We supply a large electronics manufacturer with the aircraft for its first-person-view starter kit. Its yearly supplier review counts returns and failed user repairs. We need a small ducted quadcopter with a live camera, for indoor flying.

1. Volume is 50,000 a year.
2. Ready to fly, it fits the kit's tray pocket: 125 x 125 mm and 50 mm deep.
3. It weighs no more than 50 g ready to fly.
4. Each rotor pulls 0.4 N at full throttle, on one 3.8 V cell.
5. It hovers for at least 5 minutes on the kit's cell: 550 mAh, 22 A, 63 x 16 x 6.5 mm, 13.5 g, with a BT2.0 socket at one end. The user changes the cell by hand, without tools.
6. It brushes along walls and furniture without a blade touching them, and flies on after a 2 m fall onto a hard floor.
7. Dealers already hold spares, which must fit: 45 mm propellers for a 1.5 mm shaft, motors held by three M1.4 screws on a 6.6 mm circle, and flight boards 28 mm square with mounts in corner ears, on a 26 mm square.
8. It carries the customer's camera (14 x 11 mm board, 10.5 mm lens barrel), looking 20 to 40 degrees upward. It sends the picture at 5.8 GHz and takes commands at 2.4 GHz.
9. A user can replace a propeller, a motor or the outer cover with one small screwdriver and no soldering.
10. It works in damp sports halls, from 0 to 40 °C.
11. We make small motors, circuit boards and moulded goods. Our moulding machines fill no polycarbonate section under 1 mm, and 0.35 mm is the thinnest electrical sheet that we can run.

**Design reasoning**

I start with the air. At the 50 g limit the aircraft weighs 0.49 N, and four rotors at 0.4 N give 1.6 N, just over three times that. A 45 mm disc has 0.00159 m² of area. Pulling 0.4 N through it takes an ideal 4.1 W (0.4 N x 10.2 m/s). A small propeller turns perhaps 40% of its shaft power into that, so I plan for 10 W per rotor at about 45,000 rpm. That is 2.1 mN m. Thrust hardly loads the structure. Falls and walls do: 50 g from 2 m brings about 1 J to whichever corner lands first.

**Packing four rings round a board**

The 28 mm board and the four ducts compete for the middle. With the board square to the aircraft, its mounts point at the rings. They sit 18.4 mm out, and a 5 mm damper on each reaches 20.9 mm. With 0.7 mm of room to move, the rotors then need a diagonal of about 95 mm, and the outline grows to 119 mm. That still fits the pocket, but all of the growth is frame mass. Turned to a diamond, the board shows the rings its flat edges: 14 mm of half width, 0.7 mm of room to move and 25.7 mm to the rotor axis make 40.4 mm, so the diagonal is 80.8 mm. The rings' lips are trimmed where they face the board. The outline is 109.5 mm square.

The cell could lie on the board under the cover. At 63 mm long it would stretch the cover far beyond the board, and the cover would have to come off for every change of cell. I put the cell in an open cradle below, where it slides in from the tail.

**The frame**

Separate guards screwed to a chassis would break cheaply, but they add joints, screws and mass at the very place that gets hit. I make rings, struts, motor pads, posts and cradle as one polypropylene moulding, which bends and comes back. The ring wall is about 0.95 mm, the thinnest that fills all round. The blade tips run about 1.4 mm inside it, and the lip stands 3.7 mm outside them. Six struts carry each 1.6 mm thick motor pad.

The mould has no slides, and that shapes the cradle. The two straps under the cell and the two bars over it are staggered along its length, so that one half of the mould forms each. Where the halves shut on each other, the faces lean 3.5 degrees. Ramped pads leave 6.06 mm for a 6.5 mm cell, so straps and bars spring apart by 0.44 mm and grip it.

**The motor**

Brushes at 45,000 rpm would be a wearing part, and gears would add another, so I use a brushless outrunner with the propeller straight on its shaft. Wound for 22,000 rpm/V it gives 0.43 mN m per ampere, so 5 A makes 2.2 mN m. At 45,000 rpm the back-EMF is 2.05 V, which leaves 1.75 V of the cell's 3.8 V for resistance and sag. Four motors at 5 A would draw 20 A and the electronics up to 2 A, which just uses up the cell's 22 A; its plug carries less, so the board must hold the four to 13 A in bursts.

The stator is 11 mm across: nine teeth, in six sheets of 0.35 mm. Twelve magnets turn round it with a 0.15 mm gap. Twelve poles at 45,000 rpm reverse the iron at 4,500 Hz, where thinner sheet would run cooler. 0.35 mm is what we can run, so I accept the loss.

The magnets sit in a turned steel ring with a 0.6 mm wall, which returns their flux; aluminium there would not. The ring is pressed on an aluminium top with open spokes, so the propeller's wash cools the coils. The shaft runs in two 1.5 x 4 x 1.2 mm ball bearings, 4.7 mm apart between centres, in an aluminium base. Both seats are turned in one chucking, because an error between them would eat into the 0.15 mm gap. A shoulder on the shaft locates the bell, and a shim and clip under the lower bearing keep the rotor in with 0.15 mm of end play. At 200,000 motors a year the shaft is worth heading, with its knurl and groove rolled, before hardening and grinding.

The motor screws are 3.5 mm long. They pass the 1.6 mm pad and the 1.8 mm flange and end about 1 mm under the windings. A screw 1 mm longer would reach the copper, so the length belongs on the spares sheet.

**The propeller**

Polycarbonate would be stiff, but our 1 mm limit makes a blade over 40% thicker than the 0.7 mm that nylon fills. I take nylon. A blade weighs about 0.12 g with its centre 12 mm out, so at 45,000 rpm it pulls with 32 N. Over some 5 mm² at the root that is 6 to 7 MPa. Nylon swells in damp halls, so the bore grips at 1.44 mm on the 1.5 mm shaft.

**Board, cover and wires**

One board carries the flight controller, four motor controllers, receiver and video transmitter. It floats on silicone dampers, which keep motor vibration from the gyro. Three screws clamp the cover's feet and the dampers to the posts; a fourth holds the board at the nose.

The cover is polypropylene too, about 0.8 mm thick in its roof and thicker in the cheeks. The camera hangs inside it in a nylon clip whose bend sets 30 degrees. Visor, horns and tail fin are nylon and snap in.

Each motor's three wires leave a small terminal board under its stator, run inward between two struts, pass under the ring and plug into the board from below. The battery lead runs across the cell's back to the board. The 2.4 GHz wire aerial is 29 mm long and the 5.8 GHz whip 12.3 mm, each about a quarter wave.

**Assembly and repair**

Motors, board and camera are built on the bench. The motors go into the frame from above and are screwed from below. The board drops over the posts, the camera is plugged in, the cover is screwed down and the motor plugs go in from underneath. Then come trim, propellers and cell. A propeller is prised off against the bell with a screwdriver. The new one is pressed on with the shaft's end backed through the 3.8 mm hole in the pad, so that the bearings are spared.

**Against the brief**

- Pocket: met, 109.5 x 109.5 mm and about 43 mm high.
- Mass: met, 30.5 g plus 13.5 g of cell makes 44 g.
- Pull of 0.4 N: missed with all four rotors at once, since the battery plug's 15 A less 2 A for the electronics leaves 13 A of the 20 A they need, for about 0.31 N each. Could the kit's cell have a stronger plug? One rotor alone is to be tested. Torque and voltage allow it; the 40% is my estimate.
- Five minutes: missed within the motor plugs' rating, since a hover takes 1.35 A through plugs rated 1 A steady. The cell's part is to be tested: 0.55 Ah allows a mean of 6.6 A, and I expect about 4 A in a hover: four motors at 1.35 A and some 40% of the cell's voltage draw 2.2 A, and the electronics up to 2 A.
- Changing the cell by hand: met in layout, without tools; the sliding force, an estimated 4 to 5 N, and the catch that the cradle still lacks are to be tested.
- Walls: met, with the lip 3.7 mm outside the tips. The 2 m fall is missed when it lands squarely on nose or tail, since the cell then slides; other falls are to be tested.
- Spares: met, on shaft, motor screws and board mounts; open on the motor plugs, until the stronger pair is shown to suit the dealers' motors and boards, and on those boards, until they are shown to limit the cell's current as ours must.
- Camera: met at 30 degrees. Both radio links are to be tested for range.
- Repair: to be tested for the cover, which needs only a screwdriver and a plug, but whose rear screw lies under the tail fin, so that the screwdriver must lean about 10 degrees to reach it. Also to be tested for the propeller, which takes an estimated 50 N to press on, with the screwdriver's tip backing the shaft, and so for a new motor too, since it needs a propeller pressed on.
- Damp and temperature: to be tested, above all the propeller's grip.
- Volume: the moulded, headed and stamped pieces suit 50,000 a year; line rates are to be tested.

Some weak spots remain. The motor plugs are rated 1 A steady. A hover needs about 0.108/0.4 of full torque, so 1.35 A, and full throttle 5 A. Soldered leads would cure that and fail the repair need, so plug temperature is the first thing to measure. They must give way to plugs and sockets rated for 3 A steady and 5 A in bursts, which must still be shown to fit under the board and to suit the dealers' spares. The battery plug's 9 A steady, less 2 A for the electronics, gives each motor 1.75 A from the cell, which at some 65% of the cell's voltage is 2.7 A in the motor's wires. Full throttle on all four would take over 20 A through fuses that total 20 A and a battery plug good for 15 A in bursts; the kit's cell fixes the type of plug. The board must therefore sense the cell's current and lower all four throttles alike to hold it to the plug's 9 A steady and 15 A in bursts. It has only a voltage divider so far; the current sensor and the limit are still to be added. A burst then leaves each motor 3.25 A from the cell, which at some 83% of the cell's voltage is 3.9 A in the motor's wires and about 0.31 N of pull (3.9/5 x 0.4 N). How long a burst may last is to be set from the plug's temperature. The cradle holds the cell by an estimated 4 to 5 N of friction, so a hit of about 30 g along its length can shift it. In a 2 m fall onto nose or tail the cell brings 0.26 J (0.0135 kg x 9.81 x 2 m), which 4.5 N takes almost 60 mm to stop. A firmer grip would make the cell hard to change by hand. The frame needs a soft-faced stop ahead of the cell and a catch behind it that a finger opens, both to be drop-tested for harm to the pouch. To stop the cell within 3 mm takes 87 N on average (0.26 J / 3 mm). Still to be worked out are a face that spreads this over the pouch's end, a stop and a catch that stand it, and a shape for the catch that clears the battery socket and leaves a mould without slides. Each bell is balanced with a dab of putty, which is not drawn; whether the gyro minds what remains is to be tested.

**Sliding cell, overloaded plugs**

The aircraft drawn below still has the open cradle, the 1 A motor plugs and no limit on the cell's current. All three must be put right before any is sold.

design.py (build123d, millimetres) builds the pieces and their assembly, and ends with product, the parts list, where each made piece names the folder of its shop programs. Its other words: bodies: what moves as one, the first standing still; joins: how the copies of a body hold; joints: a tree, each at 0 in the pose drawn; cables: drawn only; order: each copy with the way it comes from, and how far; show: about six seconds of the product at work; yearly: how many are made in a year; spec: the ratings, loads, sizes and flows of such a product; drives: what moves each axis; tools: tool points with their payload; balances: it walks, flies, swims or balances; tolerances: datums, sizes and fits that matter, by piece. Part 1 of 2:

FILE: design.py
"""Single-cell ducted FPV quadcopter, 80.8 mm wheelbase. The nose points to -y, the aircraft's left is +x."""

from functools import cache
from math import acos, atan2, cos, degrees, hypot, radians, sin, sqrt, tan

from build123d import *


UP = (Align.CENTER, Align.CENTER, Align.MIN)
DOWN = (Align.CENTER, Align.CENTER, Align.MAX)
SIDES = (1, -1)

# ---------------------------------------------------------------- layout
WHEELBASE = 80.8
ARM = WHEELBASE / 2 / sqrt(2)
BOARD_PATTERN = 26  # the standard whoop board square, set as a diamond
POST_AT = BOARD_PATTERN / sqrt(2)
# Rotors: side in x, side in y, sense seen from above (1 is anticlockwise), angle of a blade, angle of a bell window
ROTORS = {
    "front left": (1, -1, 1, 4, -69),
    "front right": (-1, -1, -1, 56, 5),
    "rear right": (-1, 1, 1, 64, 50),
    "rear left": (1, 1, -1, -8, -55),
}

# ---------------------------------------------------------------- frame
DRAFT, STRUT_DRAFT, SHUT_OFF = 1.2, 0.8, 3.5  # the last where the mould's halves shut on each other
RING_TOP, RING_LOW, RING_RISE = 16, 9.9, 1.1  # the lower edge climbs from the centre outward by RING_RISE degrees
THROAT_R, MOUTH_R, FLARE_Z = 23.9, 24.9, 13
RING_WALL, LIP_R, LIP_H, LIP_EDGE = 0.9, 26.2, 0.9, 0.25  # the thinnest ring that fills all round
PAD_LOW, PAD_TOP, PAD_R, PAD_HOLE = 0.6, 2.2, 5.8, 3.8
PAD_BLENDS = (1.3, 2.5)  # within a pair of struts, and between pairs
STRUT_W, STRUT_SPREAD, STRUT_BEND, STRUT_OUT_R, STRUT_EDGE = 2.2, 20, 9.4, 25.9, 0.5
LEAD_ANGLE = 60  # the motor lead leaves between the two inner struts
DIMPLE_AT, DIMPLE_D, DIMPLE_DEEP, PIP_D = 4.1, 2.6, 0.5, 0.8  # under each pad, on the lead's side
MOTOR_PCD, MOTOR_SCREW_D, MOTOR_SCREW_PITCH, MOTOR_SCREW_CLEAR = 6.6, 1.4, 0.3, 1.6
MOTOR_SCREW_L, CANOPY_SCREW_L, HOLDER_SCREW_L = 3.5, 5, 4  # a motor screw just passes through the base, and ends 1 under the winding
BRIDGE_AT, BRIDGE_R, BRIDGE_T, BRIDGE_ARC, WALL_BLEND, LIP_BLEND = 38.7, 12, 1.2, 80, 7, 3.5
WEB_AT, WEB_T, WEB_L, EYE_AT, EYE_D, EYE_HOLE = 25, 1.2, 11, 23.9, 2.6, 1
RIB_T, RIB_L, SEAT_D, SEAT_T, SEAT_TOP = 0.9, 13, 5.6, 0.8, 12.6
POST_D, POST_TOP, POST_PILOT, POST_LEAD_IN = 2.9, 16.2, 1.1, 0.2
CRADLE_W, CRADLE_WALL, CRADLE_FLOOR, CRADLE_ROOF, CRADLE_CORNER = 16, 1.1, 1.9, 8.5, 1.2
STRAP_Y, BAR_Y, BAR_T, RAIL_TOP, HANGER_T = (7, 11.4), (2.2, 6.1), 1.5, 10.6, 1.8
GRIP, GRIP_FOOT, GRIP_TOP = 0.22, (13, 3.2), (3, 1.6)  # a ramped pad on each bar and strap: the cell springs them apart by twice GRIP
BOARD_FLOAT = 0.7  # the board's room to move on its dampers

# ---------------------------------------------------------------- propeller
PROP_D, HUB_D, HUB_H, BLADES, ROOT_BLEND = 45, 4.8, 5.2, 3, 0.4
PROP_BORE, PROP_GRIP, PROP_TIGHT = 1.53, 2.2, 0.06  # only the top of the bore grips the 1.5 shaft, which is backed from below for pressing
# Nylon, since polycarbonate fills no blade under 1 thick; edges and tips are as thin as nylon fills
BLADE_EDGE, BLADE_CAMBER = 0.5, 0.05
BLADE_SECTION = [(0, 0), (0.04, 0.2), (0.12, 0.5), (0.3, 0.82), (0.5, 0.97), (0.7, 1), (0.88, 0.85), (0.96, 0.47), (1, 0)]  # chord, fullness
# Stations: x, trailing edge y and z, leading edge y and z, thickness
BLADE_ROWS = [
    (1.2, -1.0, 1.2, 1.7, 3.7, 1.6),
    (3, -0.7, 1.4, 3.7, 4.2, 1.25),
    (5, -0.5, 1.5, 5.6, 4.5, 0.95),
    (7.5, -0.4, 1.5, 7.1, 4.6, 0.8),
    (10, -0.3, 1.5, 7.9, 4.5, 0.75),
    (13, -0.2, 1.5, 8.1, 4.2, 0.7),
    (16, -0.1, 1.5, 7.5, 3.9, 0.7),
    (19, -0.1, 1.5, 6.4, 3.4, 0.7),
    (21, -0.1, 1.5, 5.3, 3.0, 0.7),
    (23, -0.1, 1.5, 3.8, 2.5, 0.7),
]

# ---------------------------------------------------------------- motor, 1102, from the base's underside
SHAFT_D, SHAFT_L, SHAFT_OUT, SHAFT_CHAMFER = 1.5, 14.3, 5, 0.15
JOURNAL_D, SHOULDER_D = 1.495, 2.2  # it slides through the bearings; the bell is pressed home on the shoulder, which rests on the upper inner ring
KNURL_D, KNURL_L = 1.58, 0.9  # a straight knurl, over its teeth, bites into the lower part of the bell; the ground end above it centres the bell
PROP_SEAT = 7.8
SHAFT_FROM = PROP_SEAT + SHAFT_OUT - SHAFT_L
BELL_D, BELL_BORE, RING_FROM, RING_TO, RING_BREAK, EDGE_BREAK = 14, 12.8, 3.1, 6.9, 0.1, 0.15
TOP_D, TOP_Z, SPOKE_Z, RIM_Z, RIM_BORE, TOP_TIGHT = 13.5, 7.2, 6.6, 6, 11.6, 0.03
BOSS_D, HUB_UNDER, TOP_BORE = 4, 6.3, 1.5
COMB_Z, COMB_PLAY = 5.6, 0.05
SPOKE_W, SPOKE_ROOT, SPOKE_END, WINDOW_R, WINDOW_CORNER = 0.7, (2.8, 44), (5.7, 15), (2.6, 5.7), 0.8  # corners for the smallest cutter
POLES, MAGNET_W, MAGNET_T, MAGNET_H = 12, 2.6, 0.75, 2.5  # the ring behind them is 0.6 thick, and carries their flux below its knee
TEETH, STATOR_D, STATOR_BORE, YOKE_R, TOOTH_W, SHOE_T, SLOT_MOUTH = 9, 11, 4.75, 3.1, 1, 0.5, 0.9
SHEET_T, SHEETS, STATOR_Z, SLOT_CORNER = 0.35, 6, 3.5, 0.2
INDEX_D, INDEX_AT = 0.8, 2.25  # a notch in the bore clocks the sheets on the stacking mandrel, and the stack in the winder
COAT_T, COAT_R = 0.1, (2.7, 5.3)  # epoxy insulates the slots and both ends of the stack; bore and pole faces stay bare
COIL_R, COIL_BUILD = (3.25, 4.75), 0.5
BEARING_D, BEARING_W, BALL_PCD, BALL_D, RING_GAP = 4, 1.2, 2.75, 0.6, 0.15  # 681X, 1.5 x 4 x 1.2
TUBE_D, SPIGOT_D, TUBE_BORE, TUBE_H, SEAT_TIGHT = 5, 4.7, 3.4, 5.9, 0.01
RELIEF_D, RELIEF_W = 4.6, 0.5  # at the spigot's foot, so that the stack lies flat on its shoulder
FLANGE_T, FLANGE_R, LOBE_D, LOBE_BLEND, SHELF_W, SHELF_R = 1.8, 2.9, 2.9, 1.1, 2.4, 4.7
SHIM_D, SHIM_T, CLIP_D, CLIP_T, GROOVE_D, GROOVE_W, END_PLAY = 2.4, 0.2, 3, 0.3, 1.25, 0.4, 0.15  # JIS B 2805 size 1.2
GROOVE_Z = -END_PLAY - SHIM_T - CLIP_T
# The terminal board is a ring round the tube, with a tongue for the lead
TERMINAL_D, TERMINAL_R, TERMINAL_W, TERMINAL_T, TERMINAL_PITCH, TERMINAL_ROWS, TERMINAL_PLAY = 10.4, 8.9, 5, 0.8, 1.35, (5.6, 7.8), 0.2
LEAD_D, LEAD_PITCH, TAIL_D = 0.9, 0.95, 0.35

# ---------------------------------------------------------------- electrics
BOARD_W, BOARD_T, BOARD_Z, EAR_D, NOTCH_D, NOTCH_MOUTH = 28, 1, 13.9, 6.2, 4, 3.5
DAMPER_D, DAMPER_SQUEEZE = 5, 0.2  # squeezed at each end
BOARD_PLACE = Location((0, 0, BOARD_Z), (0, 0, 45))
# Sockets: width, depth, height, pins, pitch
MOTOR_SOCKET = (5.5, 3.2, 4.2, 3, 1.25)  # PicoBlade 1.25
SETUP_SOCKET = (6, 2.9, 4.2, 4, 1)  # SH 1.0
CAMERA_SOCKET = (5, 2.9, 4.2, 3, 1)  # SH 1.0
SOCKET_WALL, PLUG_PROUD, PLUG_GRIP = 0.4, 1.2, 0.03
# Places on the board, in its own axes: x, y, angle
MOTOR_SOCKETS_AT = [(6.5, -12, 180), (-12, 6.5, 90), (-6.5, 12, 0), (12, -6.5, 270)]  # underneath, in the order of ROTORS
SETUP_SOCKET_AT = (8.8, 8.8, -45)  # underneath
BATTERY_PADS_AT = [(8.6, 2.5, 0), (12.3, 2.5, 0)]  # plus and minus
CAMERA_SOCKET_AT, AERIAL_SOCKET_AT, RADIO_PAD_AT = (3.25, 11.25, 0), (9.5, 7, 270), (-5.75, 2.75, 20)  # on top
AERIAL_SOCKET, AERIAL_CAP = (2.6, 0.35, 2, 1.25), (2.5, 1.6)  # U.FL: base width and height, ring diameter and height; cap diameter and height
COAX_D, COAX_RUN, COAX_BEND, COAX_RISE, WHIP_D, WHIP_L = 0.8, 3.4, 2.6, 3.6, 0.5, 12.3  # a quarter wave at 5.8 GHz
RADIO_WIRE_D, RADIO_RISE, RADIO_RUN, RADIO_DROP, RADIO_BEND = 0.6, 14, 11, 6.5, 3  # 29 long, a quarter wave at 2.4 GHz
BATTERY_LEAD_D, CAMERA_LEAD_D = 1.5, 0.55
# Plus and minus: a point behind the cell and one over its back
BATTERY_LEAD_WAYS = {"white plastic": ((-8, 38.4, 5.8), (-5.8, 30.8)), "#27408b plastic": ((-7.8, 39, 7.4), (0.6, 29.6))}
CELL_W, CELL_T, CELL_L, CELL_END = 16, 6.5, 63, 32
CELL_Z = CRADLE_FLOOR + CELL_T / 2
BT_BODY, BT_NOSE, BT_SHROUD, BT_TAIL, BT_PITCH = (6.6, 3.8, 7), (6, 3.2, 3), (8.2, 4.8, 3.6), (6.4, 3.6, 2), 2.4  # BT2.0

# ---------------------------------------------------------------- canopy
CANOPY_WALL, CANOPY_Z, FAN_Y = 0.8, POST_TOP, -4
# Hollow cheeks, which sweep out into the side feet: the half width at each of SIDE_Y, by height
SIDE_Y = (-24, -19, -15, -12, -9, -6, -3, 0, 4, 9, 18)
SIDE_ROWS = {
    16.2: (5.8, 6.2, 7.7, 9.3, 11.4, 14.7, 19.2, 20.0, 14.6, 9.2, 8.0),
    17.0: (6.1, 6.3, 7.6, 9.2, 11.1, 14.1, 17.3, 17.5, 13.6, 9.2, 8.0),
    18.0: (6.4, 6.4, 7.6, 9.0, 10.8, 13.2, 15.0, 14.9, 12.6, 9.2, 8.0),
    19.5: (6.9, 6.6, 7.6, 8.9, 10.4, 12.1, 13.2, 13.1, 11.6, 9.2, 8.0),
    22.0: (7.6, 7.0, 7.7, 8.7, 9.8, 11.0, 11.7, 11.6, 10.7, 9.1, 8.0),
    25.0: (8.4, 7.6, 7.9, 8.7, 9.5, 10.3, 10.7, 10.6, 10.0, 8.9, 8.0),
    28.5: (9.5, 8.5, 8.5, 9.1, 9.7, 10.3, 10.6, 10.5, 10.1, 9.2, 8.3),
    33.0: (11.2, 10.2, 10.0, 10.4, 10.9, 11.4, 11.7, 11.6, 11.2, 10.3, 9.4),
    39.5: (13.6, 12.6, 12.3, 12.6, 13.0, 13.5, 13.8, 13.7, 13.3, 12.4, 11.4),
}
# The room behind them narrows all the way up, for the core
ROOM_ROWS = {
    15.4: (4.8, 5.4, 6.7, 8.4, 10.6, 13.6, 16.4, 16.4, 11.8, 8.3, 7.4),
    17.0: (4.7, 5.3, 6.6, 7.9, 9.7, 12.1, 13.8, 13.8, 11.1, 8.2, 7.3),
    19.5: (4.6, 5.2, 6.5, 7.5, 8.8, 10.4, 11.5, 11.6, 10.3, 8.1, 7.2),
    23.0: (4.5, 5.1, 6.4, 7.3, 8.2, 9.1, 9.9, 10.3, 9.6, 8.0, 7.1),
    27.5: (4.4, 5.0, 6.3, 7.2, 8.1, 8.9, 9.6, 9.7, 9.1, 7.9, 7.0),
    33.0: (4.3, 4.9, 6.2, 7.1, 8.0, 8.8, 9.4, 9.5, 8.9, 7.8, 6.9),
    39.5: (4.1, 4.7, 6.0, 6.9, 7.8, 8.6, 9.2, 9.3, 8.7, 7.6, 6.7),
}
# Crown, in planes that fan out from the nose (0) to the tail (180): ridge radius, crease x and radius, the step below the crease, radius of the cheek's edge
CROWN_ROWS = {
    -15: (19.6, 4.3, 17.7, 0, 15.6),
    0: (18.7, 4.3, 16.8, 0, 14.6),
    15: (18.7, 4.5, 16.7, 0, 14.5),
    30: (19.4, 5.4, 17.8, 0.1, 14.9),
    45: (20.8, 6.4, 19.4, 0.3, 15.5),
    60: (22.3, 7.2, 19.8, 0.4, 15.5),
    75: (22.1, 8.0, 18.4, 0.4, 14.7),
    90: (21.0, 8.5, 17.3, 0.4, 14.0),
    105: (20.4, 8.6, 16.9, 0.4, 13.8),
    120: (20.6, 8.2, 17.5, 0.4, 14.3),
    135: (20.7, 6.9, 19.0, 0.3, 15.0),
    150: (21.6, 5.4, 19.9, 0.1, 15.2),
    165: (20.4, 4.6, 19.3, 0, 14.8),
    180: (20.2, 4.4, 19.3, 0, 14.7),
    195: (21.3, 4.4, 20.3, 0, 15.5),
}
STEP_W, SHOULDER_BULGE, HEM = 0.2, 0.25, 3
FOOT_D, FOOT_T, FOOT_EDGE, FOOT_HOLE, COLLAR_D = 6.4, 1.2, 0.35, 1.6, 4.2
# Round each window: y and z of its edge, how deep that is sunk in the cheek, and y and z of the dish's rim
WINDOW = [((-13.0, 19.3), 0.6, (-15.6, 18.9)), ((-11.6, 21.8), 0.8, (-13.6, 23.6)), ((-8.3, 23.6), 1.1, (-9.6, 26.3)), ((-4.9, 23.2), 1.1, (-4.9, 25.8)),
          ((-4.0, 21.6), 1.1, (-2.7, 22.9)), ((-5.8, 19.6), 1.1, (-5.0, 19.2)), ((-8.8, 18.4), 0.9, (-8.5, 17.6)), ((-11.3, 18.4), 0.7, (-12.4, 17.5))]
DISH_CURVE = 0.65  # of its depth, half way in
VENT_AT, VENT, VENT_TILT = (0.1, 26.6), (3, 1.1), 35
ARCH = [(-1.0, 17.5), (-1.1, 18.8), (-0.2, 20.6), (1.8, 23.3), (4.2, 26.0), (7.0, 26.6), (11.0, 24.0), (17, 17.5)]
SPINE_W = 5.6
CAMERA_TILT, LENS_AT, LENS_HOLE, LENS_HOLE_AT = 30, (0, -18.8, 30.6), (11.4, 11.2), (-11.5, 30.3)
CAMERA_PLANE = Plane(LENS_AT, x_dir=(1, 0, 0), z_dir=(0, -cos(radians(CAMERA_TILT)), sin(radians(CAMERA_TILT))))
LENS_D, LENS_L, GLASS_D, GLASS_T = 10.5, 3.2, 7.6, 0.8
NECK_D, NECK_L, BLOCK_W, BLOCK_L, SENSOR_BOARD = 8, 3.6, 8.6, 3.6, (14, 11, 0.8)
HOLDER_WALL, HOLDER_MOUTH, HOLDER_Z, HOLDER_W, HOLDER_SCREW_AT, BOSS_OUT = 0.9, 7.2, 31.5, 6, (3.2, -1.5), 2.8
HOLDER_TIGHT, HOLDER_PLAY = 0.2, 0.15  # the sleeve is sprung on the neck
HOLDER_KNEE, HOLDER_SLOT = 5.6, (1.5, 2.2)  # the slots let the lens be set in its opening

# ---------------------------------------------------------------- trim
TRIM_T, TRIM_EDGE = 0.9, 0.2
# Top faces, by y: the height at each of the x
VISOR_X = (0, 2.5, 5, 8, 11.5)
VISOR_ROWS = {-19: (37.9, 37.4, 35.9, 33.7, 30.7), -6: (44.5, 44, 42.5, 40.3, 37.3)}
VISOR_EDGE = [(0, -17.4), (10.3, -13.2), (10.3, -10), (0, -8.2)]
VISOR_SLOTS = [(0.6, 2.8), (3.9, 6.2), (7.4, 9.1)]
VISOR_RIM = 1.1
HORN_X = (0, 3, 6, 9, 12.5)
HORN_ROWS = {
    -4: (38.2, 37.6, 36.3, 34.9, 33.2),
    0: (37.6, 37.1, 36, 34.7, 33.2),
    3: (37.2, 36.9, 36.2, 35.4, 34.2),
    7: (38.4, 38.3, 38.0, 37.4, 36.4),
    13: (41.2, 41.2, 41.0, 40.7, 40.2),
}
HORN_SWELL = (0, 0.7, 1, 0.6, 0)  # each horn thickens underneath toward its root, by row
HORN_EDGE = [(0, -3), (10.8, -0.9), (10.8, 12.2), (9.6, 12.2), (7.2, 2.4), (0, 1.6)]
FIN_ROOT, FIN_TIP, FIN_W = (14, 28.7), (20.8, 30.8), (2.1, 1.2)  # y and z of its upper face
# Pegs: x, y, width, length, the level of the ledge under the roof, and the barb that catches it
VISOR_PEG, HORN_PEG = (6.7, -11.6, 1, 1.8, 33.5, 0.45), (6.2, 0.4, 1.3, 2, 32.4, 0.4)
PEG_TIGHT, PEG_PLAY, PEG_SHOULDER, PEG_LEAD_IN, PEG_CORNER, LEDGE = 0.08, 0.1, 0.4, 0.15, 0.25, 0.7
BARB_L, BARB_BACK = 1.4, 60  # a barb's back slopes, so that the trim pulls off by hand
FIN_SLIT, FIN_BARB, FIN_HEEL = 0.9, 0.4, 0.4  # the fin's tongue is a sprung fork, and goes in up to a heel underneath
FIN_CROTCH, FIN_FLARE, FIN_ROOM = 13.2, 0.15, 0.15  # the y at which the slit ends, how far each prong's tip stands back from it, and the room past the barbs
FIN_CATCH, FIN_SEAT_WALL = 10, 0.7  # the y at which its barbs catch, on the end of a sleeve under the roof
FIN_MOUTH = (12.6, 1)  # the slot's mouth: from which y, and how far it stands open over the fin


def polar(r, angle):
    return r * cos(radians(angle)), r * sin(radians(angle))


def mirrored(half):
    """A whole outline from its +x half, which begins and ends on the centre line."""
    return [*half, *[(-x, y) for x, y in half[-2:0:-1]]]


# ================================================================ frame
def duct_places():
    return [Location((sx * ARM, sy * ARM, 0), (0, 0, 90 - 90 * sx)) for sx, sy, *_ in ROTORS.values()]


@cache
def bowl():
    """The air in one duct: flat over the pad, curving up along the struts, flaring at the mouth."""
    with BuildPart() as air:
        with BuildSketch(Plane.XZ):
            with BuildLine():
                wall = FilletPolyline((0, PAD_TOP), (THROAT_R - 0.15, PAD_TOP), (THROAT_R + 0.05, FLARE_Z), radius=STRUT_BEND)
                flare = TangentArc(wall @ 1, (MOUTH_R, RING_TOP), tangent=wall % 1)
                Polyline(flare @ 1, (MOUTH_R, RING_TOP + 1), (0, RING_TOP + 1), (0, PAD_TOP))
            make_face()
        revolve(axis=Axis.Z)
    return air.part


@cache
def basket():
    """Motor pad and three pairs of struts, which run up the outside of the ring as ribs."""
    top = RING_TOP - LIP_H / 2
    with BuildPart() as star:
        with BuildSketch(Plane.XY.offset(top)) as plan:
            Circle(PAD_R)
            for side in SIDES:
                with PolarLocations(0, 3, start_angle=side * STRUT_SPREAD):
                    Rectangle(LIP_R + 2, STRUT_W, align=(Align.MIN, Align.CENTER))
            for blend, within_pair in zip(PAD_BLENDS, (True, False)):
                roots = [v for v in plan.vertices() if abs(hypot(v.X, v.Y) - PAD_R) < 0.01]
                on_pair = lambda v: any(hypot(v.X - x, v.Y - y) < 2 for x, y in (polar(PAD_R, 120 * k) for k in range(3)))
                fillet([v for v in roots if on_pair(v) == within_pair], blend)
        extrude(amount=-top, taper=STRUT_DRAFT)
        with BuildSketch(Plane.XZ):
            with BuildLine():
                skin = FilletPolyline((0, PAD_LOW), (STRUT_OUT_R - 0.1, PAD_LOW), (STRUT_OUT_R + 0.2, top), radius=STRUT_BEND + 2)
                Polyline(skin @ 1, (0, top), (0, PAD_LOW))
            make_face()
        revolve(axis=Axis.Z, mode=Mode.INTERSECT)
        under = [f for f in star.faces() if f.normal_at().Z < -0.015 and f.geom_type != GeomType.PLANE or f.normal_at().Z < -0.99]
        edges = [e for f in under for e in f.edges()]
        fillet([e for e in edges if edges.count(e) == 1 and e.center().Z < top - 0.01 and e.length > 0.01], STRUT_EDGE)
    return star.part


def bridge_blend(ring_r, radius, depth):
    """The sweep from a bridge's outer face into a ring's wall or lip."""
    ring, bridge, sunk, thick = Vector(ARM, ARM), Vector(BRIDGE_AT + BRIDGE_R, 0), 0.03, 0.7
    apart, a, b = ring - bridge, BRIDGE_R + sunk - radius, ring_r - sunk + radius
    start = degrees(atan2(apart.Y, apart.X) + acos((a**2 + apart.length**2 - b**2) / (2 * a * apart.length)))
    centre, lean = bridge + Vector(polar(a, start)), depth * tan(radians(DRAFT))
    with BuildPart() as blend:
        with BuildSketch(Plane.XZ.rotated((0, 0, start))):
            Polygon((radius, RING_TOP), (radius + lean, RING_TOP - depth), (radius + thick, RING_TOP - depth), (radius + thick, RING_TOP), align=None)
        revolve(axis=-Axis.Z, revolution_arc=(ring - centre).get_angle(centre - bridge))
    return Pos(centre) * blend.part


@cache
def guards():
    """Four rings with a lip, still solid, joined by curved bridges outside and straight webs with an eye inside."""
    outer, depth = THROAT_R + RING_WALL, RING_TOP - RING_LOW + 1
    lean = depth * tan(radians(DRAFT))
    with BuildPart() as ring:
        with BuildSketch(Plane.XZ) as section:
            Polygon((0, RING_TOP - depth), (outer - 0.05, RING_TOP - depth), (outer + 0.1, FLARE_Z), (outer + 0.45, RING_TOP - LIP_H - 0.3),
                    (LIP_R, RING_TOP - LIP_H), (LIP_R, RING_TOP), (0, RING_TOP), align=None)
            fillet(section.vertices().group_by(Axis.Y)[-1].sort_by(Axis.X)[-1], LIP_EDGE)
        revolve(axis=Axis.Z)
    with BuildPart() as links:
        with BuildSketch(Plane.XZ.rotated((0, 0, 180 - BRIDGE_ARC / 2))):
            Polygon((BRIDGE_R, RING_TOP), (BRIDGE_R + lean, RING_TOP - depth), (BRIDGE_R + BRIDGE_T - lean, RING_TOP - depth),
                    (BRIDGE_R + BRIDGE_T, RING_TOP), align=None)
        bridge = revolve(axis=Axis.Z, revolution_arc=BRIDGE_ARC, mode=Mode.PRIVATE)
        add(Pos(BRIDGE_AT + BRIDGE_R, 0) * bridge)
        for blend in (bridge_blend(outer, WALL_BLEND, depth), bridge_blend(LIP_R, LIP_BLEND, LIP_H)):
            add([blend, blend.mirror(Plane.XZ)])
        with BuildSketch(Plane.XY.offset(RING_TOP)), Locations((WEB_AT, 0)):
            Rectangle(WEB_T, WEB_L)
        extrude(amount=-depth, taper=DRAFT)
        with Locations((EYE_AT, 0, RING_TOP)):
            Cone(EYE_D / 2 - lean, EYE_D / 2, depth, align=DOWN)
    with BuildPart() as guard:
        with Locations(*duct_places()):
            add(ring.part)
        with PolarLocations(0, 4):
            add(links.part)
        with BuildSketch(Plane.XZ):
            Polygon((0, 0), (WHEELBASE, 0), (WHEELBASE, RING_LOW + WHEELBASE * tan(radians(RING_RISE))), (0, RING_LOW), align=None)
        revolve(axis=Axis.Z, mode=Mode.SUBTRACT)
    return guard.part


def grip_pad(high):
    with BuildPart() as pad:
        for z, size in ((0, GRIP_FOOT), (high, GRIP_TOP)):
            with BuildSketch(Plane.XY.offset(z)):
                Rectangle(*size)
        loft()
    return pad.part


@cache
def cradle():
    """Two straps below the cell and two bars above it, staggered so that the mould halves form them."""
    half = CRADLE_W / 2 + CRADLE_WALL
    lean, slope = RAIL_TOP * tan(radians(STRUT_DRAFT)), tan(radians(SHUT_OFF))
    with BuildPart() as tray:
        with BuildSketch(Plane.XZ) as section:
            Polygon((-half + lean, PAD_LOW), (half - lean, PAD_LOW), (half + lean, RAIL_TOP), (-half - lean, RAIL_TOP), align=None)
            fillet(section.vertices().group_by(Axis.Y)[0], CRADLE_CORNER + 0.6)
        extrude(amount=STRAP_Y[1], both=True)
        with BuildSketch(Plane.XZ) as room:
            Polygon((-CRADLE_W / 2, CRADLE_FLOOR), (CRADLE_W / 2, CRADLE_FLOOR), (CRADLE_W / 2 + lean, RAIL_TOP), (-CRADLE_W / 2 - lean, RAIL_TOP), align=None)
            fillet(room.vertices().group_by(Axis.Y)[0], CRADLE_CORNER)
        extrude(amount=STRAP_Y[1], both=True, mode=Mode.SUBTRACT)
        with BuildSketch(Plane.YZ):
            Polygon(*mirrored([(0, CRADLE_ROOF), (STRAP_Y[0], CRADLE_ROOF), (STRAP_Y[0] + slope * CRADLE_ROOF, 0), (STRAP_Y[1] - slope * RAIL_TOP, 0),
                               (STRAP_Y[1], RAIL_TOP), (0, RAIL_TOP)]), align=None)
        extrude(amount=CRADLE_W, both=True, mode=Mode.INTERSECT)
        with Locations(*[(0, side * sum(BAR_Y) / 2, CRADLE_ROOF) for side in SIDES]):
            Box(CRADLE_W + CRADLE_WALL, BAR_Y[1] - BAR_Y[0], BAR_T, align=UP)
            add(grip_pad(CRADLE_FLOOR + CELL_T - GRIP - CRADLE_ROOF))
        with Locations(*[(0, side * sum(STRAP_Y) / 2, CRADLE_FLOOR) for side in SIDES]):
            add(grip_pad(GRIP))
    return tray.part


def between_rings(z):
    """The well for the board, from z up: it clears the rings' lips and has draft below them."""
    with BuildPart() as lip:
        with BuildSketch(Plane.XZ):
            under = RING_TOP - LIP_H
            Polygon((0, 0), (LIP_R + under * tan(radians(SHUT_OFF)), 0), (LIP_R, under), (LIP_R, RING_TOP + 2), (0, RING_TOP + 2), align=None)
        revolve(axis=Axis.Z)
    with BuildPart() as well:
        with BuildSketch(Plane.XY.offset(z)):
            Rectangle(2 * EYE_AT, 2 * EYE_AT)
        extrude(amount=RING_TOP + 1 - z, taper=-SHUT_OFF)
        with Locations(*duct_places()):
            add(lip.part, mode=Mode.SUBTRACT)
    return well.part


@cache
def board_room():
    """Hangers, ribs and lips stand back from the board's edge."""
    with BuildPart() as room:
        with BuildSketch(Plane.XY.offset(BOARD_Z - BOARD_FLOAT)):
            Rectangle(BOARD_W + 2 * BOARD_FLOAT, BOARD_W + 2 * BOARD_FLOAT, rotation=45)
        extrude(amount=POST_TOP - SEAT_TOP, taper=-SHUT_OFF)
    return room.part


@cache
def dimple():
    """A shallow dish with a pip in its middle, opening downward from z = 0."""
    with BuildPart() as dish:
        with BuildSketch(Plane.XZ):
            with BuildLine():
                curve = TangentArc((PIP_D / 2, DIMPLE_DEEP), (DIMPLE_D / 2, 0), tangent=(1, 0))
                Polyline(curve @ 1, (0, 0), (0, DIMPLE_DEEP / 2), (PIP_D / 2 - 0.1, DIMPLE_DEEP / 2), curve @ 0)
            make_face()
        revolve(axis=Axis.Z)
    return dish.part


@cache
def make_frame():
    top = RING_TOP - LIP_H / 2
    with BuildPart() as ties:  # whatever meets a ring under its lip rises to the lip
        with BuildSketch(Plane.XY.offset(top)), PolarLocations(POST_AT, 4):
            Rectangle(RIB_T + 0.2, RIB_L)
        extrude(amount=RAIL_TOP - top, taper=DRAFT)
        add(between_rings(SEAT_TOP), mode=Mode.SUBTRACT)
    with BuildPart() as hangers:
        with BuildSketch(Plane.XY.offset(top)), GridLocations(CRADLE_W + 5, 2 * STRAP_Y[1] - HANGER_T + 0.8, 2, 2):
            Rectangle(4, HANGER_T)
        extrude(amount=CRADLE_ROOF - top, taper=DRAFT)
        add(between_rings(RAIL_TOP), mode=Mode.SUBTRACT)
    with BuildPart() as post:
        with Locations((POST_AT, 0, RAIL_TOP)):
            Box(EYE_AT - POST_AT, RIB_T, SEAT_TOP - RAIL_TOP, align=(Align.MIN, Align.CENTER, Align.MIN))
            Cylinder(POST_D / 2, SEAT_TOP - RAIL_TOP, align=UP)
        with Locations((POST_AT, 0, SEAT_TOP)):
            Cylinder(SEAT_D / 2, SEAT_T, align=DOWN)
            Cone(POST_D / 2 + 0.05, POST_D / 2 - 0.05, POST_TOP - SEAT_TOP, align=UP)
        chamfer(post.edges().sort_by(Axis.Z)[-1], POST_LEAD_IN)
    with BuildPart() as frame:
        add(guards())
        with Locations(*duct_places()):
            add(basket())
        add(cradle())
        add([ties.part, hangers.part])
        add(board_room(), mode=Mode.SUBTRACT)
        with Locations(*[on_motor(m, PAD_LOW - PAD_TOP) * Pos(-DIMPLE_AT, 0) for m in ROTORS.values()]):
            add(dimple(), mode=Mode.SUBTRACT)
        with PolarLocations(0, 4):
            add(post.part)
        with Locations(*duct_places()):
            add(bowl(), mode=Mode.SUBTRACT)
        with BuildSketch():
            with Locations(*duct_places()):
                Circle(PAD_HOLE / 2)
                with PolarLocations(MOTOR_PCD / 2, 3, start_angle=LEAD_ANGLE):
                    Circle(MOTOR_SCREW_CLEAR / 2)
            with PolarLocations(POST_AT, 4):
                Circle(POST_PILOT / 2)
            with PolarLocations(EYE_AT, 4):
                Circle(EYE_HOLE / 2)
        extrude(amount=POST_TOP, mode=Mode.SUBTRACT)
    return frame.part


# ================================================================ propeller
def blade_lines(row, hand):
    """Upper face, middle and lower face of one station, each as points from the trailing to the leading edge."""
    x, y0, z0, y1, z1, thick = row
    lines, upright = ([], [], []), thick * hypot(1, (z1 - z0) / (y1 - y0))
    for t, full in BLADE_SECTION:
        middle = z0 + (z1 - z0) * t + 4 * BLADE_CAMBER * (y1 - y0) * t * (1 - t)
        half = (BLADE_EDGE + (upright - BLADE_EDGE) * full) / 2
        for line, way in zip(lines, (1, 0, -1)):
            line.append(Vector(x, hand * (y0 + (y1 - y0) * t), middle + way * half))
    return lines


def blade_section(row, hand):
    upper, _, lower = blade_lines(row, hand)
    upper, lower = (Edge.make_spline(line, parameters=[t for t, _ in BLADE_SECTION]) for line in (upper, lower))
    return Face(Wire([upper, Edge.make_line(upper @ 1, lower @ 1), lower, Edge.make_line(lower @ 0, upper @ 0)]))


@cache
def propeller(hand):
    with BuildPart() as blade:
        loft([blade_section(row, hand) for row in BLADE_ROWS])
        Cylinder(PROP_D / 2, HUB_H + 1, align=UP, rotation=(0, 0, 180), mode=Mode.INTERSECT)
    with BuildPart() as prop:
        Cylinder(HUB_D / 2, HUB_H, align=UP, rotation=(0, 0, -30 * hand))
        fillet(prop.edges().sort_by(Axis.Z)[-1], 0.3)
        with PolarLocations(0, BLADES):
            add(blade.part)
        fillet([e for e in prop.edges().filter_by(GeomType.BSPLINE) if abs(hypot((e @ 0.5).X, (e @ 0.5).Y) - HUB_D / 2) < 0.01], ROOT_BLEND)
        with BuildSketch(Plane.XZ):
            grip, band = (SHAFT_D - PROP_TIGHT) / 2, HUB_H - PROP_GRIP
            Polygon((0, 0), (PROP_BORE / 2 + 0.3, 0), (PROP_BORE / 2, 0.3), (PROP_BORE / 2, band - 0.3), (grip, band), (grip, HUB_H), (0, HUB_H), align=None)
        revolve(axis=Axis.Z, mode=Mode.SUBTRACT)
    return prop.part


def make_propeller_ccw():
    return propeller(1)


def make_propeller_cw():
    return propeller(-1)


# ================================================================ canopy
def rate(values, places, k):
    """How fast a row of sizes changes at its k-th place."""
    a, b = max(k - 1, 0), min(k + 1, len(values) - 1)
    return (values[b] - values[a]) / (places[b] - places[a])


def halved(rows):
    """Rows of points, with one more half way between each two, on smooth ribs: a loft through few sections ripples."""
    ribs = [Edge.make_spline(list(rib), parameters=list(range(len(rows)))).geom_adaptor() for rib in zip(*rows)]
    return [[Vector(rib.Value(step / 2)) for rib in ribs] for step in range(2 * len(rows) - 1)]


def flipped(points):
    return [Vector(-p.X, p.Y, p.Z) for p in reversed(points)]


@cache
def flanks(inside=False):
    """The body between the two cheeks, or the room between their inner faces."""
    rows, sections = ROOM_ROWS if inside else SIDE_ROWS, []
    for left in halved([[Vector(x, y, z) for x, y in zip(row, SIDE_Y)] for z, row in rows.items()]):
        right = flipped(left)
        sections.append(Wire([Edge.make_spline(left, parameters=list(SIDE_Y)), Edge.make_line(left[-1], right[0]),
                              Edge.make_spline(right, parameters=[-y for y in reversed(SIDE_Y)]), Edge.make_line(right[-1], left[0])]))
    return Solid.make_loft(sections)


def cheek_x(y, z):
    return max(p.X for p, _ in flanks().find_intersection_points(Axis((0, y, max(z, CANOPY_Z + 0.1)), (1, 0, 0))))


def crown_row(k, wall):
    """The left half of one row of the crown, from the ridge over the shoulder and out round it."""
    angles, rows = [radians(a) for a in CROWN_ROWS], list(CROWN_ROWS.values())
    ridge, crease_x, crease_r, step, edge_r = rows[k]
    at = lambda p: Vector(p.X, FAN_Y - p.Y * cos(angles[k]), CANOPY_Z + p.Y * sin(angles[k]))
    inward = lambda way: Vector(way.Y, -way.X).normalized()
    _, y, z = at(Vector(0, edge_r))
    top, crease, edge = Vector(0, ridge), Vector(crease_x, crease_r), Vector(cheek_x(y, z), edge_r)
    quarter, band = Vector(crease_x / 2, ridge + 0.32 * (crease_r - ridge)), (edge - crease).normalized()
    root = crease + band * STEP_W - Vector(0, step)
    hem = edge + (edge - root).normalized() * HEM
    if wall:
        sink = wall * hypot(1, rate([row[0] for row in rows], angles, k) / ridge)
        half = [p + inward(way) * sink for p, way in ((top, Vector(1, 0)), (quarter, crease - top), (root, edge - quarter), (edge, band), (hem, band))]
    else:
        half = [top, quarter, crease, root, (root + edge) / 2 - inward(band) * SHOULDER_BULGE * step, edge, hem]
    return [at(p) for p in (*half, Vector(22, half[-1].Y), Vector(22, 32))]


def crown(wall):
    """All that lies outside nose, roof, shoulders and tail. Outside, the roof stands a small step above the shoulders; inside, they are one vault."""
    sections = []
    for row in halved([crown_row(k, wall) for k in range(len(CROWN_ROWS))]):
        roof, rest = row[:5 if wall else 3], [*row[-3:], *flipped(row[-3:])]
        edges = [Edge.make_spline([*flipped(roof[1:]), *roof], parameters=list(range(2 * len(roof) - 1)))]
        for crease, *shoulder in () if wall else (row[2:7], flipped(row[2:7])[::-1]):
            edges += [Edge.make_line(crease, shoulder[0]), Edge.make_spline(shoulder, parameters=[0, 1, 2, 4])]
        sections.append(Wire([*edges, *[Edge.make_line(a, b) for a, b in zip(rest, rest[1:])]]))
    return Solid.make_loft(sections)


@cache
def hood(wall=0.0):
    """The canopy's outer body or, with a wall, the room inside it."""
    with BuildPart() as body:
        add(flanks(inside=wall > 0))
        add(crown(wall), mode=Mode.SUBTRACT)
    return body.part.solids().sort_by(SortBy.VOLUME)[-1]


@cache
def side_openings():
    """Dished window, vent and arch of the left side."""
    loops = [[], [], [], [], []]  # inside the room, the window's edge, half way up the dish, just over its rim, outside the foot
    for edge, sink, rim in WINDOW:
        half = [(a + b) / 2 for a, b in zip(edge, rim)]
        places = [(SPINE_W / 2, edge), (cheek_x(*edge) - sink, edge), (cheek_x(*half) - DISH_CURVE * sink, half), (cheek_x(*rim) + 0.2, rim), (POST_AT + FOOT_D, rim)]
        for loop, (x, (y, z)) in zip(loops, places):
            loop.append(Vector(x, y, z))
    rings = [Wire([Edge.make_spline(loop, periodic=True, parameters=list(range(len(loop) + 1)))]) for loop in loops]
    walls = [face for part in (rings[:2], rings[1:4], rings[3:]) for face in Shell.make_loft(part).faces()]
    with BuildPart() as cut:
        add(Solid(Shell([Face(rings[0]), *walls, Face(rings[-1])])))
        with BuildSketch(Plane.YZ.offset(SPINE_W / 2)):
            with Locations(VENT_AT):
                SlotOverall(*VENT, rotation=VENT_TILT)
            with BuildLine():
                Spline(*ARCH)
                Polyline(ARCH[-1], (ARCH[-1][0], CANOPY_Z - 1), (ARCH[0][0], CANOPY_Z - 1), ARCH[0])
            make_face()
        extrude(amount=POST_AT + FOOT_D - SPINE_W / 2)
    return cut.part


@cache
def feet():
    with BuildPart() as foot:
        with Locations((0, 0, CANOPY_Z)), PolarLocations(POST_AT, 3, angular_range=270):
            Cylinder(FOOT_D / 2, FOOT_T, align=UP)
        fillet(foot.edges().group_by(Axis.Z)[-1], FOOT_EDGE)
        with Locations((0, POST_AT, CANOPY_Z)):
            Box(SPINE_W, 3.4, FOOT_T, align=(Align.CENTER, Align.MAX, Align.MIN))
    return foot.part


def pegs(peg, wider=0.0, longer=0.0):
    """The two upright pegs of an arched trim, or the holes for them."""
    x, y, wide, long, catch, _ = peg
    with BuildPart() as pins:
        with BuildSketch(Plane.XY.offset(catch - BARB_L)), Locations((x, y), (-x, y)):
            RectangleRounded(wide + wider, long + wider + longer, PEG_CORNER)
        extrude(amount=10)
        if not wider:
            chamfer(pins.edges().group_by(Axis.Z)[0], PEG_LEAD_IN)
    return pins.part


@cache
def canopy_bosses():
    """Two bosses for the camera's holder, a ledge that lies on the back of each barb of visor and horns, and a sleeve for the fin."""
    with BuildPart() as bosses:
        with Locations(*[(side * HOLDER_SCREW_AT[0], HOLDER_SCREW_AT[1], HOLDER_Z) for side in SIDES]):
            Cone(BOSS_OUT / 2, BOSS_OUT / 2 + 0.1, 6, align=UP)
            Cylinder(POST_PILOT / 2, 3.6, align=UP, mode=Mode.SUBTRACT)
        for x, y, wide, long, catch, _ in (VISOR_PEG, HORN_PEG):
            face, slope = x - wide / 2, 1 / tan(radians(BARB_BACK))
            with BuildSketch(Plane.XZ.offset(-y)):
                Polygon((face - LEDGE, catch - LEDGE * slope), (face + PEG_PLAY, catch + PEG_PLAY * slope), (face + PEG_PLAY, catch + 3), (face - LEDGE, catch + 3), align=None)
                mirror(about=Plane.YZ)
            extrude(amount=long / 2 - PEG_CORNER - PEG_PLAY / 2, both=True)
        with BuildSketch(Plane.XY.offset(FIN_ROOT[1] - TRIM_T - FIN_HEEL - FIN_SEAT_WALL)), Locations((0, FIN_CATCH)):
            Rectangle(FIN_W[0] + 2 * FIN_SEAT_WALL, 6, align=(Align.CENTER, Align.MIN))
        extrude(amount=6)
    return bosses.part


@cache
def canopy_room():
    with BuildPart() as room:
        add(hood(CANOPY_WALL))
        add(canopy_bosses(), mode=Mode.SUBTRACT)
    return room.part


def lens_opening():
    with BuildPart() as opening:
        with BuildSketch(Plane.XZ.offset(-LENS_HOLE_AT[0])), Locations((0, LENS_HOLE_AT[1])):
            Ellipse(LENS_HOLE[0] / 2, LENS_HOLE[1] / 2)
        extrude(amount=20)
    return opening.part


def foot_holes():
    with BuildPart() as holes, Locations(*[(*polar(POST_AT, a), CANOPY_Z) for a in (0, 90, 180)]):
        Cylinder(FOOT_HOLE / 2, FOOT_T, align=UP)
    return holes.part


def peg_holes():
    """A pair of holes has room outboard, where its pegs spring aside to let their barbs through."""
    with BuildPart() as holes:
        for x, y, wide, long, catch, proud in (VISOR_PEG, HORN_PEG):
            room = proud + PEG_TIGHT + PEG_PLAY
            add(pegs((x + room / 2, y, wide + room, long + PEG_TIGHT + PEG_PLAY, catch - BARB_L, 0), -PEG_TIGHT))
    return holes.part


@cache
def fin_slot():
    """A plain slot through the tail, along y; its floor steps down for the fin's heel."""
    (heel, top), (mouth, over), out = FIN_ROOT, FIN_MOUTH, POST_AT
    floor = top - TRIM_T + PEG_TIGHT / 2
    with BuildPart() as slot:
        with BuildSketch(Plane.YZ):
            Polygon((FIN_CATCH - BARB_L, floor), (heel, floor), (heel, floor - FIN_HEEL - PEG_PLAY), (out, floor - FIN_HEEL - PEG_PLAY), (out, top + over),
                    (mouth, top + over), (mouth - over, top), (FIN_CATCH - BARB_L, top), align=None)
        extrude(amount=(FIN_W[0] + PEG_PLAY) / 2, both=True)
    return slot.part


@cache
def make_canopy():
    with BuildPart() as canopy:
        add(hood())
        add(canopy_room(), mode=Mode.SUBTRACT)
        add(side_openings(), mode=Mode.SUBTRACT)
        mirror(side_openings(), Plane.YZ, mode=Mode.SUBTRACT)
        add(feet())
        add(lens_opening(), mode=Mode.SUBTRACT)
        add(foot_holes(), mode=Mode.SUBTRACT)
        add(peg_holes(), mode=Mode.SUBTRACT)
        add(fin_slot(), mode=Mode.SUBTRACT)
    return canopy.part


# ================================================================ trim
def saddle(across, rows, above, below, swells=None):
    """A smooth arched slab whose faces lie `above` and `below` the rows; its outer parts may swell downward."""
    sections, xs = [], [-x for x in across[:0:-1]] + list(across)
    for (y, half), swell in zip(rows.items(), swells or [0] * len(rows)):
        zs = [*half[:0:-1], *half]
        upper, lower = ([Vector(x, y, z + depth * hypot(1, rate(zs, xs, k), 0.3)) for k, (x, z) in enumerate(zip(xs, zs))] for depth in (above, -below))
        lower = [p - Vector(0, 0, swell * min(1, abs(p.X) / across[-2])) for p in lower]
        sections.append(Wire([Edge.make_spline(upper, parameters=xs), Edge.make_line(upper[-1], lower[-1]),
                              Edge.make_spline(lower[::-1], parameters=xs), Edge.make_line(lower[0], upper[0])]))
    return Solid.make_loft(sections)


def upper_face(trim):
    return trim.faces().filter_by(lambda f: f.normal_at().Z > 0.3).sort_by(SortBy.AREA)[-1]


def barb(face, catch, proud):
    """The section of a barb that stands off a peg's face toward the lower values, under a ledge."""
    return (face + PEG_CORNER, catch), (face, catch), (face - proud, catch - proud / tan(radians(BARB_BACK))), (face + PEG_CORNER, catch - BARB_L)


def shouldered_pegs(peg, across, rows):
    """Pegs under an arched trim, each with a shoulder that lands on the roof and a barb that points inward under it."""
    x, y, wide, long, catch, proud = peg
    with BuildPart() as legs:
        add(pegs(peg, 0.04, 2 * PEG_SHOULDER))
        add(hood(), mode=Mode.SUBTRACT)
        add(pegs(peg))
        with BuildSketch(Plane.XZ.offset(-y)):
            Polygon(*barb(x - wide / 2, catch, proud), align=None)
            mirror(about=Plane.YZ)
        extrude(amount=long / 2 - PEG_CORNER, both=True)
        add(saddle(across, rows, -TRIM_T / 2, 10), mode=Mode.INTERSECT)
    return legs.part


@cache
def make_visor():
    with BuildPart() as visor:
        with BuildSketch() as plan:
            Polygon(*mirrored(VISOR_EDGE), align=None)
            fillet(plan.vertices().filter_by(lambda v: abs(v.X) < 1), 8)
            fillet(plan.vertices().filter_by(lambda v: abs(v.X) > VISOR_EDGE[1][0] - 0.1), 1.2)
            (_, nose), (end, front), (_, rear), (_, tail) = VISOR_EDGE
            for xs in [[side * x for x in slot] for slot in VISOR_SLOTS for side in SIDES]:
                fronts = [(x, nose + (front - nose) * max(abs(x), 2) / end + VISOR_RIM) for x in sorted(xs)]
                rears = [(x, tail + (rear - tail) * abs(x) / end - VISOR_RIM * 0.8) for x in sorted(xs, reverse=True)]
                slot = Polygon(*fronts, *rears, align=None, mode=Mode.PRIVATE).face()
                add(slot.fillet_2d(0.55, slot.vertices()), mode=Mode.SUBTRACT)
        extrude(amount=50)
        add(saddle(VISOR_X, VISOR_ROWS, 0, TRIM_T), mode=Mode.INTERSECT)
        fillet(upper_face(visor).edges(), TRIM_EDGE)
        add(shouldered_pegs(VISOR_PEG, VISOR_X, VISOR_ROWS))
    return visor.part


@cache
def make_horns():
    with BuildPart() as horns:
        with BuildSketch() as plan:
            Polygon(*mirrored(HORN_EDGE), align=None)
            fillet(plan.vertices().filter_by(lambda v: abs(v.X) < 1), 8)
            fillet(plan.vertices().filter_by(lambda v: abs(v.X) > 7 and v.Y < 3), 1)
            fillet(plan.vertices().group_by(Axis.Y)[-1], 0.4)
        extrude(amount=50)
        add(saddle(HORN_X, HORN_ROWS, 0, TRIM_T, HORN_SWELL), mode=Mode.INTERSECT)
        fillet(upper_face(horns).edges(), TRIM_EDGE)
        add(shouldered_pegs(HORN_PEG, HORN_X, HORN_ROWS))
    return horns.part

@cache
def make_tail_fin():
    """A thin blade that rises from the slot in the tail. Its forked tongue lies hidden in the slot, and a barb on each prong holds it until they are pinched from inside."""
    (root, top), (tip, tip_top), half = FIN_ROOT, FIN_TIP, FIN_W[0] / 2
    nose, catch = FIN_CATCH - BARB_L, FIN_CATCH - FIN_ROOM
    with BuildPart() as fin:
        with BuildSketch(Plane.YZ):
            Polygon((nose, top - TRIM_T), (root, top - TRIM_T), (root, top - TRIM_T - FIN_HEEL), (tip, tip_top - TRIM_T), FIN_TIP, FIN_ROOT, (nose, top), align=None)
        extrude(amount=FIN_W[0], both=True)
        with BuildSketch() as plan:
            Polygon(*mirrored([(0, nose), (half - PEG_CORNER + FIN_FLARE, nose), (half + FIN_BARB, catch - PEG_CORNER), (half + FIN_BARB, catch), (half, catch),
                               (half, root), (FIN_W[1] / 2, tip), (0, tip)]), align=None)
            fillet(plan.vertices().group_by(Axis.Y)[-1].filter_by(lambda v: abs(v.X) > 0), PEG_CORNER)
            with Locations((0, nose)):
                SlotOverall(2 * (FIN_CROTCH - nose), FIN_SLIT, rotation=90, mode=Mode.SUBTRACT)
            Polygon(*mirrored([(0, nose), (FIN_SLIT / 2 + FIN_FLARE, nose), (FIN_SLIT / 2, catch), (0, catch)]), align=None, mode=Mode.SUBTRACT)
        extrude(amount=tip_top, mode=Mode.INTERSECT)
    return fin.part


# ================================================================ camera, along its own z from the lens's front
def holder_tab():
    """The level face under the canopy's bosses, as the camera sees it."""
    return Plane(CAMERA_PLANE.location.inverse() * Pos(0, 0, HOLDER_Z))


@cache
def make_camera_holder():
    """A sleeve that clips on the lens's neck, and a tab under the canopy's bosses; its bend sets the tilt."""
    back = -LENS_L - NECK_L
    with BuildPart() as holder:
        with BuildSketch(holder_tab()):
            with Locations((0, HOLDER_SCREW_AT[1])):
                Rectangle(2 * HOLDER_SCREW_AT[0] + HOLDER_SLOT[0] + 2 * HOLDER_WALL, HOLDER_SLOT[1] + 2 * HOLDER_WALL)
                Rectangle(HOLDER_W, 12, align=(Align.CENTER, Align.MAX))
                with GridLocations(2 * HOLDER_SCREW_AT[0], 0, 2, 1):
                    Rectangle(*HOLDER_SLOT, mode=Mode.SUBTRACT)
        extrude(amount=-HOLDER_WALL)
        with Locations((0, HOLDER_KNEE, back)):
            Box(HOLDER_W, 2, 4, align=(Align.CENTER, Align.MAX, Align.CENTER))
        split(bisect_by=Plane.ZX.offset(BLOCK_W / 2 + 0.05))
        with BuildSketch(Plane.XY.offset(back)):
            Circle(NECK_D / 2 + HOLDER_WALL)
            with Locations((0, HOLDER_KNEE)):
                Rectangle(HOLDER_W, 2.6, align=(Align.CENTER, Align.MAX))
            Circle((NECK_D - HOLDER_TIGHT) / 2, mode=Mode.SUBTRACT)
            Polygon(*mirrored([(0, 0), (HOLDER_MOUTH / 2, 0), (HOLDER_MOUTH / 2, -2.1), (NECK_D / 2 + 0.6, -3), (NECK_D / 2 + 0.6, -6), (0, -6)])[::-1],
                    align=None, mode=Mode.SUBTRACT)
        extrude(amount=NECK_L - HOLDER_PLAY)
    return holder.part


def make_camera_barrel():
    with BuildPart() as barrel:
        Cylinder(LENS_D / 2, LENS_L, align=DOWN)
        chamfer(barrel.edges().sort_by(Axis.Z)[-1], 0.5)
        Cylinder(GLASS_D / 2, GLASS_T, align=DOWN, mode=Mode.SUBTRACT)
        with Locations((0, 0, -LENS_L)):
            Cylinder(NECK_D / 2, NECK_L, align=DOWN)
        with BuildSketch(Plane.XY.offset(-LENS_L - NECK_L)):
            RectangleRounded(BLOCK_W, BLOCK_W, 0.6)
        extrude(amount=-BLOCK_L)
    return barrel.part


def make_camera_glass():
    with BuildPart() as glass:
        with BuildSketch(Plane.XZ):
            with BuildLine():
                dome = TangentArc((0, 0.3), (GLASS_D / 2, -0.2), tangent=(1, 0))
                Polyline(dome @ 1, (GLASS_D / 2, -GLASS_T), (0, -GLASS_T), dome @ 0)
            make_face()
        revolve(axis=Axis.Z)
    return glass.part


def make_camera_board():
    with BuildPart() as board:
        with BuildSketch(Plane.XY.offset(-LENS_L - NECK_L - BLOCK_L)):
            RectangleRounded(*SENSOR_BOARD[:2], 1)
        extrude(amount=-SENSOR_BOARD[2])
        with Locations(board.faces().sort_by(Axis.Z)[0]):
            Box(6, 6, 0.9, align=UP)
            with GridLocations(10, 3, 2, 2):
                Box(1.6, 2, 0.8, align=UP)
    return board.part


# ================================================================ motor
def base_outline():
    """Three screw lobes, and a shelf toward -x for the terminal board."""
    with BuildSketch() as outline:
        Circle(FLANGE_R)
        with PolarLocations(MOTOR_PCD / 4, 3):
            SlotCenterToCenter(MOTOR_PCD / 2, LOBE_D)
        with Locations(((SHELF_W / 2 - SHELF_R) / 2, 0)):
            SlotCenterToCenter(SHELF_R - SHELF_W / 2, SHELF_W)
        offset(amount=LOBE_BLEND)
        offset(amount=-LOBE_BLEND)
    return outline.sketch


@cache
def make_motor_base():
    with BuildPart() as base:
        with BuildSketch():
            add(base_outline())
            with PolarLocations(MOTOR_PCD / 2, 3):
                Circle(MOTOR_SCREW_D / 2, mode=Mode.SUBTRACT)
        extrude(amount=FLANGE_T)
        Cylinder(TUBE_D / 2, STATOR_Z, align=UP)
        Cylinder(SPIGOT_D / 2, TUBE_H, align=UP)
        with BuildSketch(Plane.XZ), Locations((RELIEF_D / 2, STATOR_Z)):
            Rectangle(TUBE_D - RELIEF_D, RELIEF_W, align=Align.MIN)
        revolve(axis=Axis.Z, mode=Mode.SUBTRACT)
        Cylinder(TUBE_BORE / 2, TUBE_H, align=UP, mode=Mode.SUBTRACT)
        with Locations((0, 0, 0), (0, 0, TUBE_H - BEARING_W)):
            Cylinder((BEARING_D - SEAT_TIGHT) / 2, BEARING_W, align=UP, mode=Mode.SUBTRACT)
        mouth = [e for e in base.edges().filter_by(Plane.XY).filter_by(GeomType.CIRCLE).group_by(Axis.Z)[0] if abs(e.radius - BEARING_D / 2) < SEAT_TIGHT]
        chamfer([*mouth, *base.faces().sort_by(Axis.Z)[-1].edges()], RING_BREAK)
    return base.part


def stator_slot():
    """One slot between two teeth, about +x, open past the stator's rim."""
    with BuildSketch() as slot:
        Circle(STATOR_D / 2 - SHOE_T)
        Circle(YOKE_R, mode=Mode.SUBTRACT)
        root = TOOTH_W / 2 / sin(radians(180 / TEETH))
        x, y = polar(STATOR_D, 180 / TEETH)
        Polygon((root, 0), (root + x, -y), (root + x, y), align=None, mode=Mode.INTERSECT)
        fillet(slot.vertices(), SLOT_CORNER)
        with Locations((STATOR_D / 2 + 0.2, 0)):
            Rectangle(2 * SHOE_T, SLOT_MOUTH, align=(Align.MAX, Align.CENTER))
    return slot.sketch


@cache
def make_lamination():
    with BuildPart() as sheet:
        with BuildSketch():
            Circle(STATOR_D / 2)
            Circle(STATOR_BORE / 2, mode=Mode.SUBTRACT)
            with Locations((INDEX_AT, 0)):
                Circle(INDEX_D / 2, mode=Mode.SUBTRACT)
            with PolarLocations(0, TEETH, start_angle=180 / TEETH):
                add(stator_slot(), mode=Mode.SUBTRACT)
        extrude(amount=SHEET_T)
    return sheet.part


@cache
def make_stator_coat():
    """A skin on the stack, about its middle."""
    stack = SHEETS * SHEET_T
    with BuildSketch() as lined:
        add(stator_slot())
        offset(amount=-COAT_T)
    with BuildPart() as coat:
        add(Pos(0, 0, -stack / 2 - COAT_T) * washer(2 * COAT_R[1], 2 * COAT_R[0], stack + 2 * COAT_T))
        with BuildSketch(), PolarLocations(0, TEETH, start_angle=180 / TEETH):
            add(lined.sketch)
        extrude(amount=stack, both=True, mode=Mode.SUBTRACT)
        with BuildSketch():
            Circle(STATOR_D / 2)
            with PolarLocations(0, TEETH, start_angle=180 / TEETH):
                add(stator_slot(), mode=Mode.SUBTRACT)
        extrude(amount=stack / 2, both=True, mode=Mode.SUBTRACT)
    return coat.part


@cache
def make_winding():
    """Nine coils and the crossovers that link them, about the middle of the coated stack."""
    tooth, stack = TOOTH_W + 2 * COAT_T, SHEETS * SHEET_T + 2 * COAT_T
    with BuildPart() as coil:
        with BuildSketch(Plane.YZ.offset(COIL_R[0])):
            RectangleRounded(tooth + 2 * COIL_BUILD, stack + 2 * COIL_BUILD, COIL_BUILD + 0.2)
            Rectangle(tooth + 0.02, stack + 0.02, mode=Mode.SUBTRACT)
        extrude(amount=COIL_R[1] - COIL_R[0])
    with BuildPart() as winding:
        with PolarLocations(0, TEETH):
            add(coil.part)
        with Locations((0, 0, -stack / 2 - COIL_BUILD + 0.1)):
            Torus(COIL_R[0] + 0.4, 0.2, rotation=(0, 0, 180 / TEETH))
    return winding.part


def bell_windows():
    """Three narrow and three wide windows between three pairs of spokes."""
    with BuildSketch() as windows:
        Circle(WINDOW_R[1])
        Circle(WINDOW_R[0], mode=Mode.SUBTRACT)
        for side in SIDES:
            a, b = (Vector(polar(r, side * angle)) for r, angle in (SPOKE_ROOT, SPOKE_END))
            way = (b - a).normalized()
            across = Vector(-way.Y, way.X) * (SPOKE_W / 2)
            a, b = a - way * 0.9, b + way
            with PolarLocations(0, 3):
                Polygon(*[(p.X, p.Y) for p in (a - across, b - across, b + across, a + across)], align=None, mode=Mode.SUBTRACT)
        fillet(windows.vertices().filter_by(lambda v: v.X < 0 or abs(v.Y) > 1e-6), WINDOW_CORNER)
    return windows.sketch


@cache
def make_bell_top():
    spigot = (BELL_BORE + TOP_TIGHT) / 2
    with BuildPart() as top:
        with BuildSketch(Plane.XZ):
            Polygon((TOP_BORE / 2 + EDGE_BREAK, HUB_UNDER), (BOSS_D / 2, HUB_UNDER), (BOSS_D / 2, SPOKE_Z),
                    (RIM_BORE / 2, SPOKE_Z), (RIM_BORE / 2, COMB_Z), (spigot - EDGE_BREAK, COMB_Z), (spigot, COMB_Z + EDGE_BREAK), (spigot, RING_TO),
                    (TOP_D / 2, RING_TO), (TOP_D / 2, TOP_Z - RING_BREAK), (TOP_D / 2 - RING_BREAK, TOP_Z), (BOSS_D / 2, TOP_Z),
                    (BOSS_D / 2, PROP_SEAT), (TOP_BORE / 2, PROP_SEAT), (TOP_BORE / 2, HUB_UNDER + EDGE_BREAK), align=None)
        revolve(axis=Axis.Z)
        extrude(bell_windows(), amount=PROP_SEAT, dir=(0, 0, 1), mode=Mode.SUBTRACT)
        with Locations((0, 0, RIM_Z)), PolarLocations(RIM_BORE / 2, POLES):
            Box(2, MAGNET_W + COMB_PLAY, 1, align=DOWN, mode=Mode.SUBTRACT)
    return top.part


@cache
def make_rotor_ring():
    with BuildPart() as ring:
        with BuildSketch(Plane.XZ) as wall:
            with Locations((BELL_BORE / 2, RING_FROM)):
                Rectangle((BELL_D - BELL_BORE) / 2, RING_TO - RING_FROM, align=Align.MIN)
            chamfer(wall.vertices().group_by(Axis.Y)[-1], RING_BREAK)
        revolve(axis=Axis.Z)
    return ring.part


@cache
def make_magnet():
    with BuildPart() as magnet:
        with BuildSketch(Plane.XY.offset(RIM_Z)):
            Circle(BELL_BORE / 2 - 0.02)
            Circle(BELL_BORE / 2 - MAGNET_T, mode=Mode.SUBTRACT)
            Rectangle(BELL_D, MAGNET_W, align=(Align.MIN, Align.CENTER), mode=Mode.INTERSECT)
        extrude(amount=-MAGNET_H)
    return magnet.part
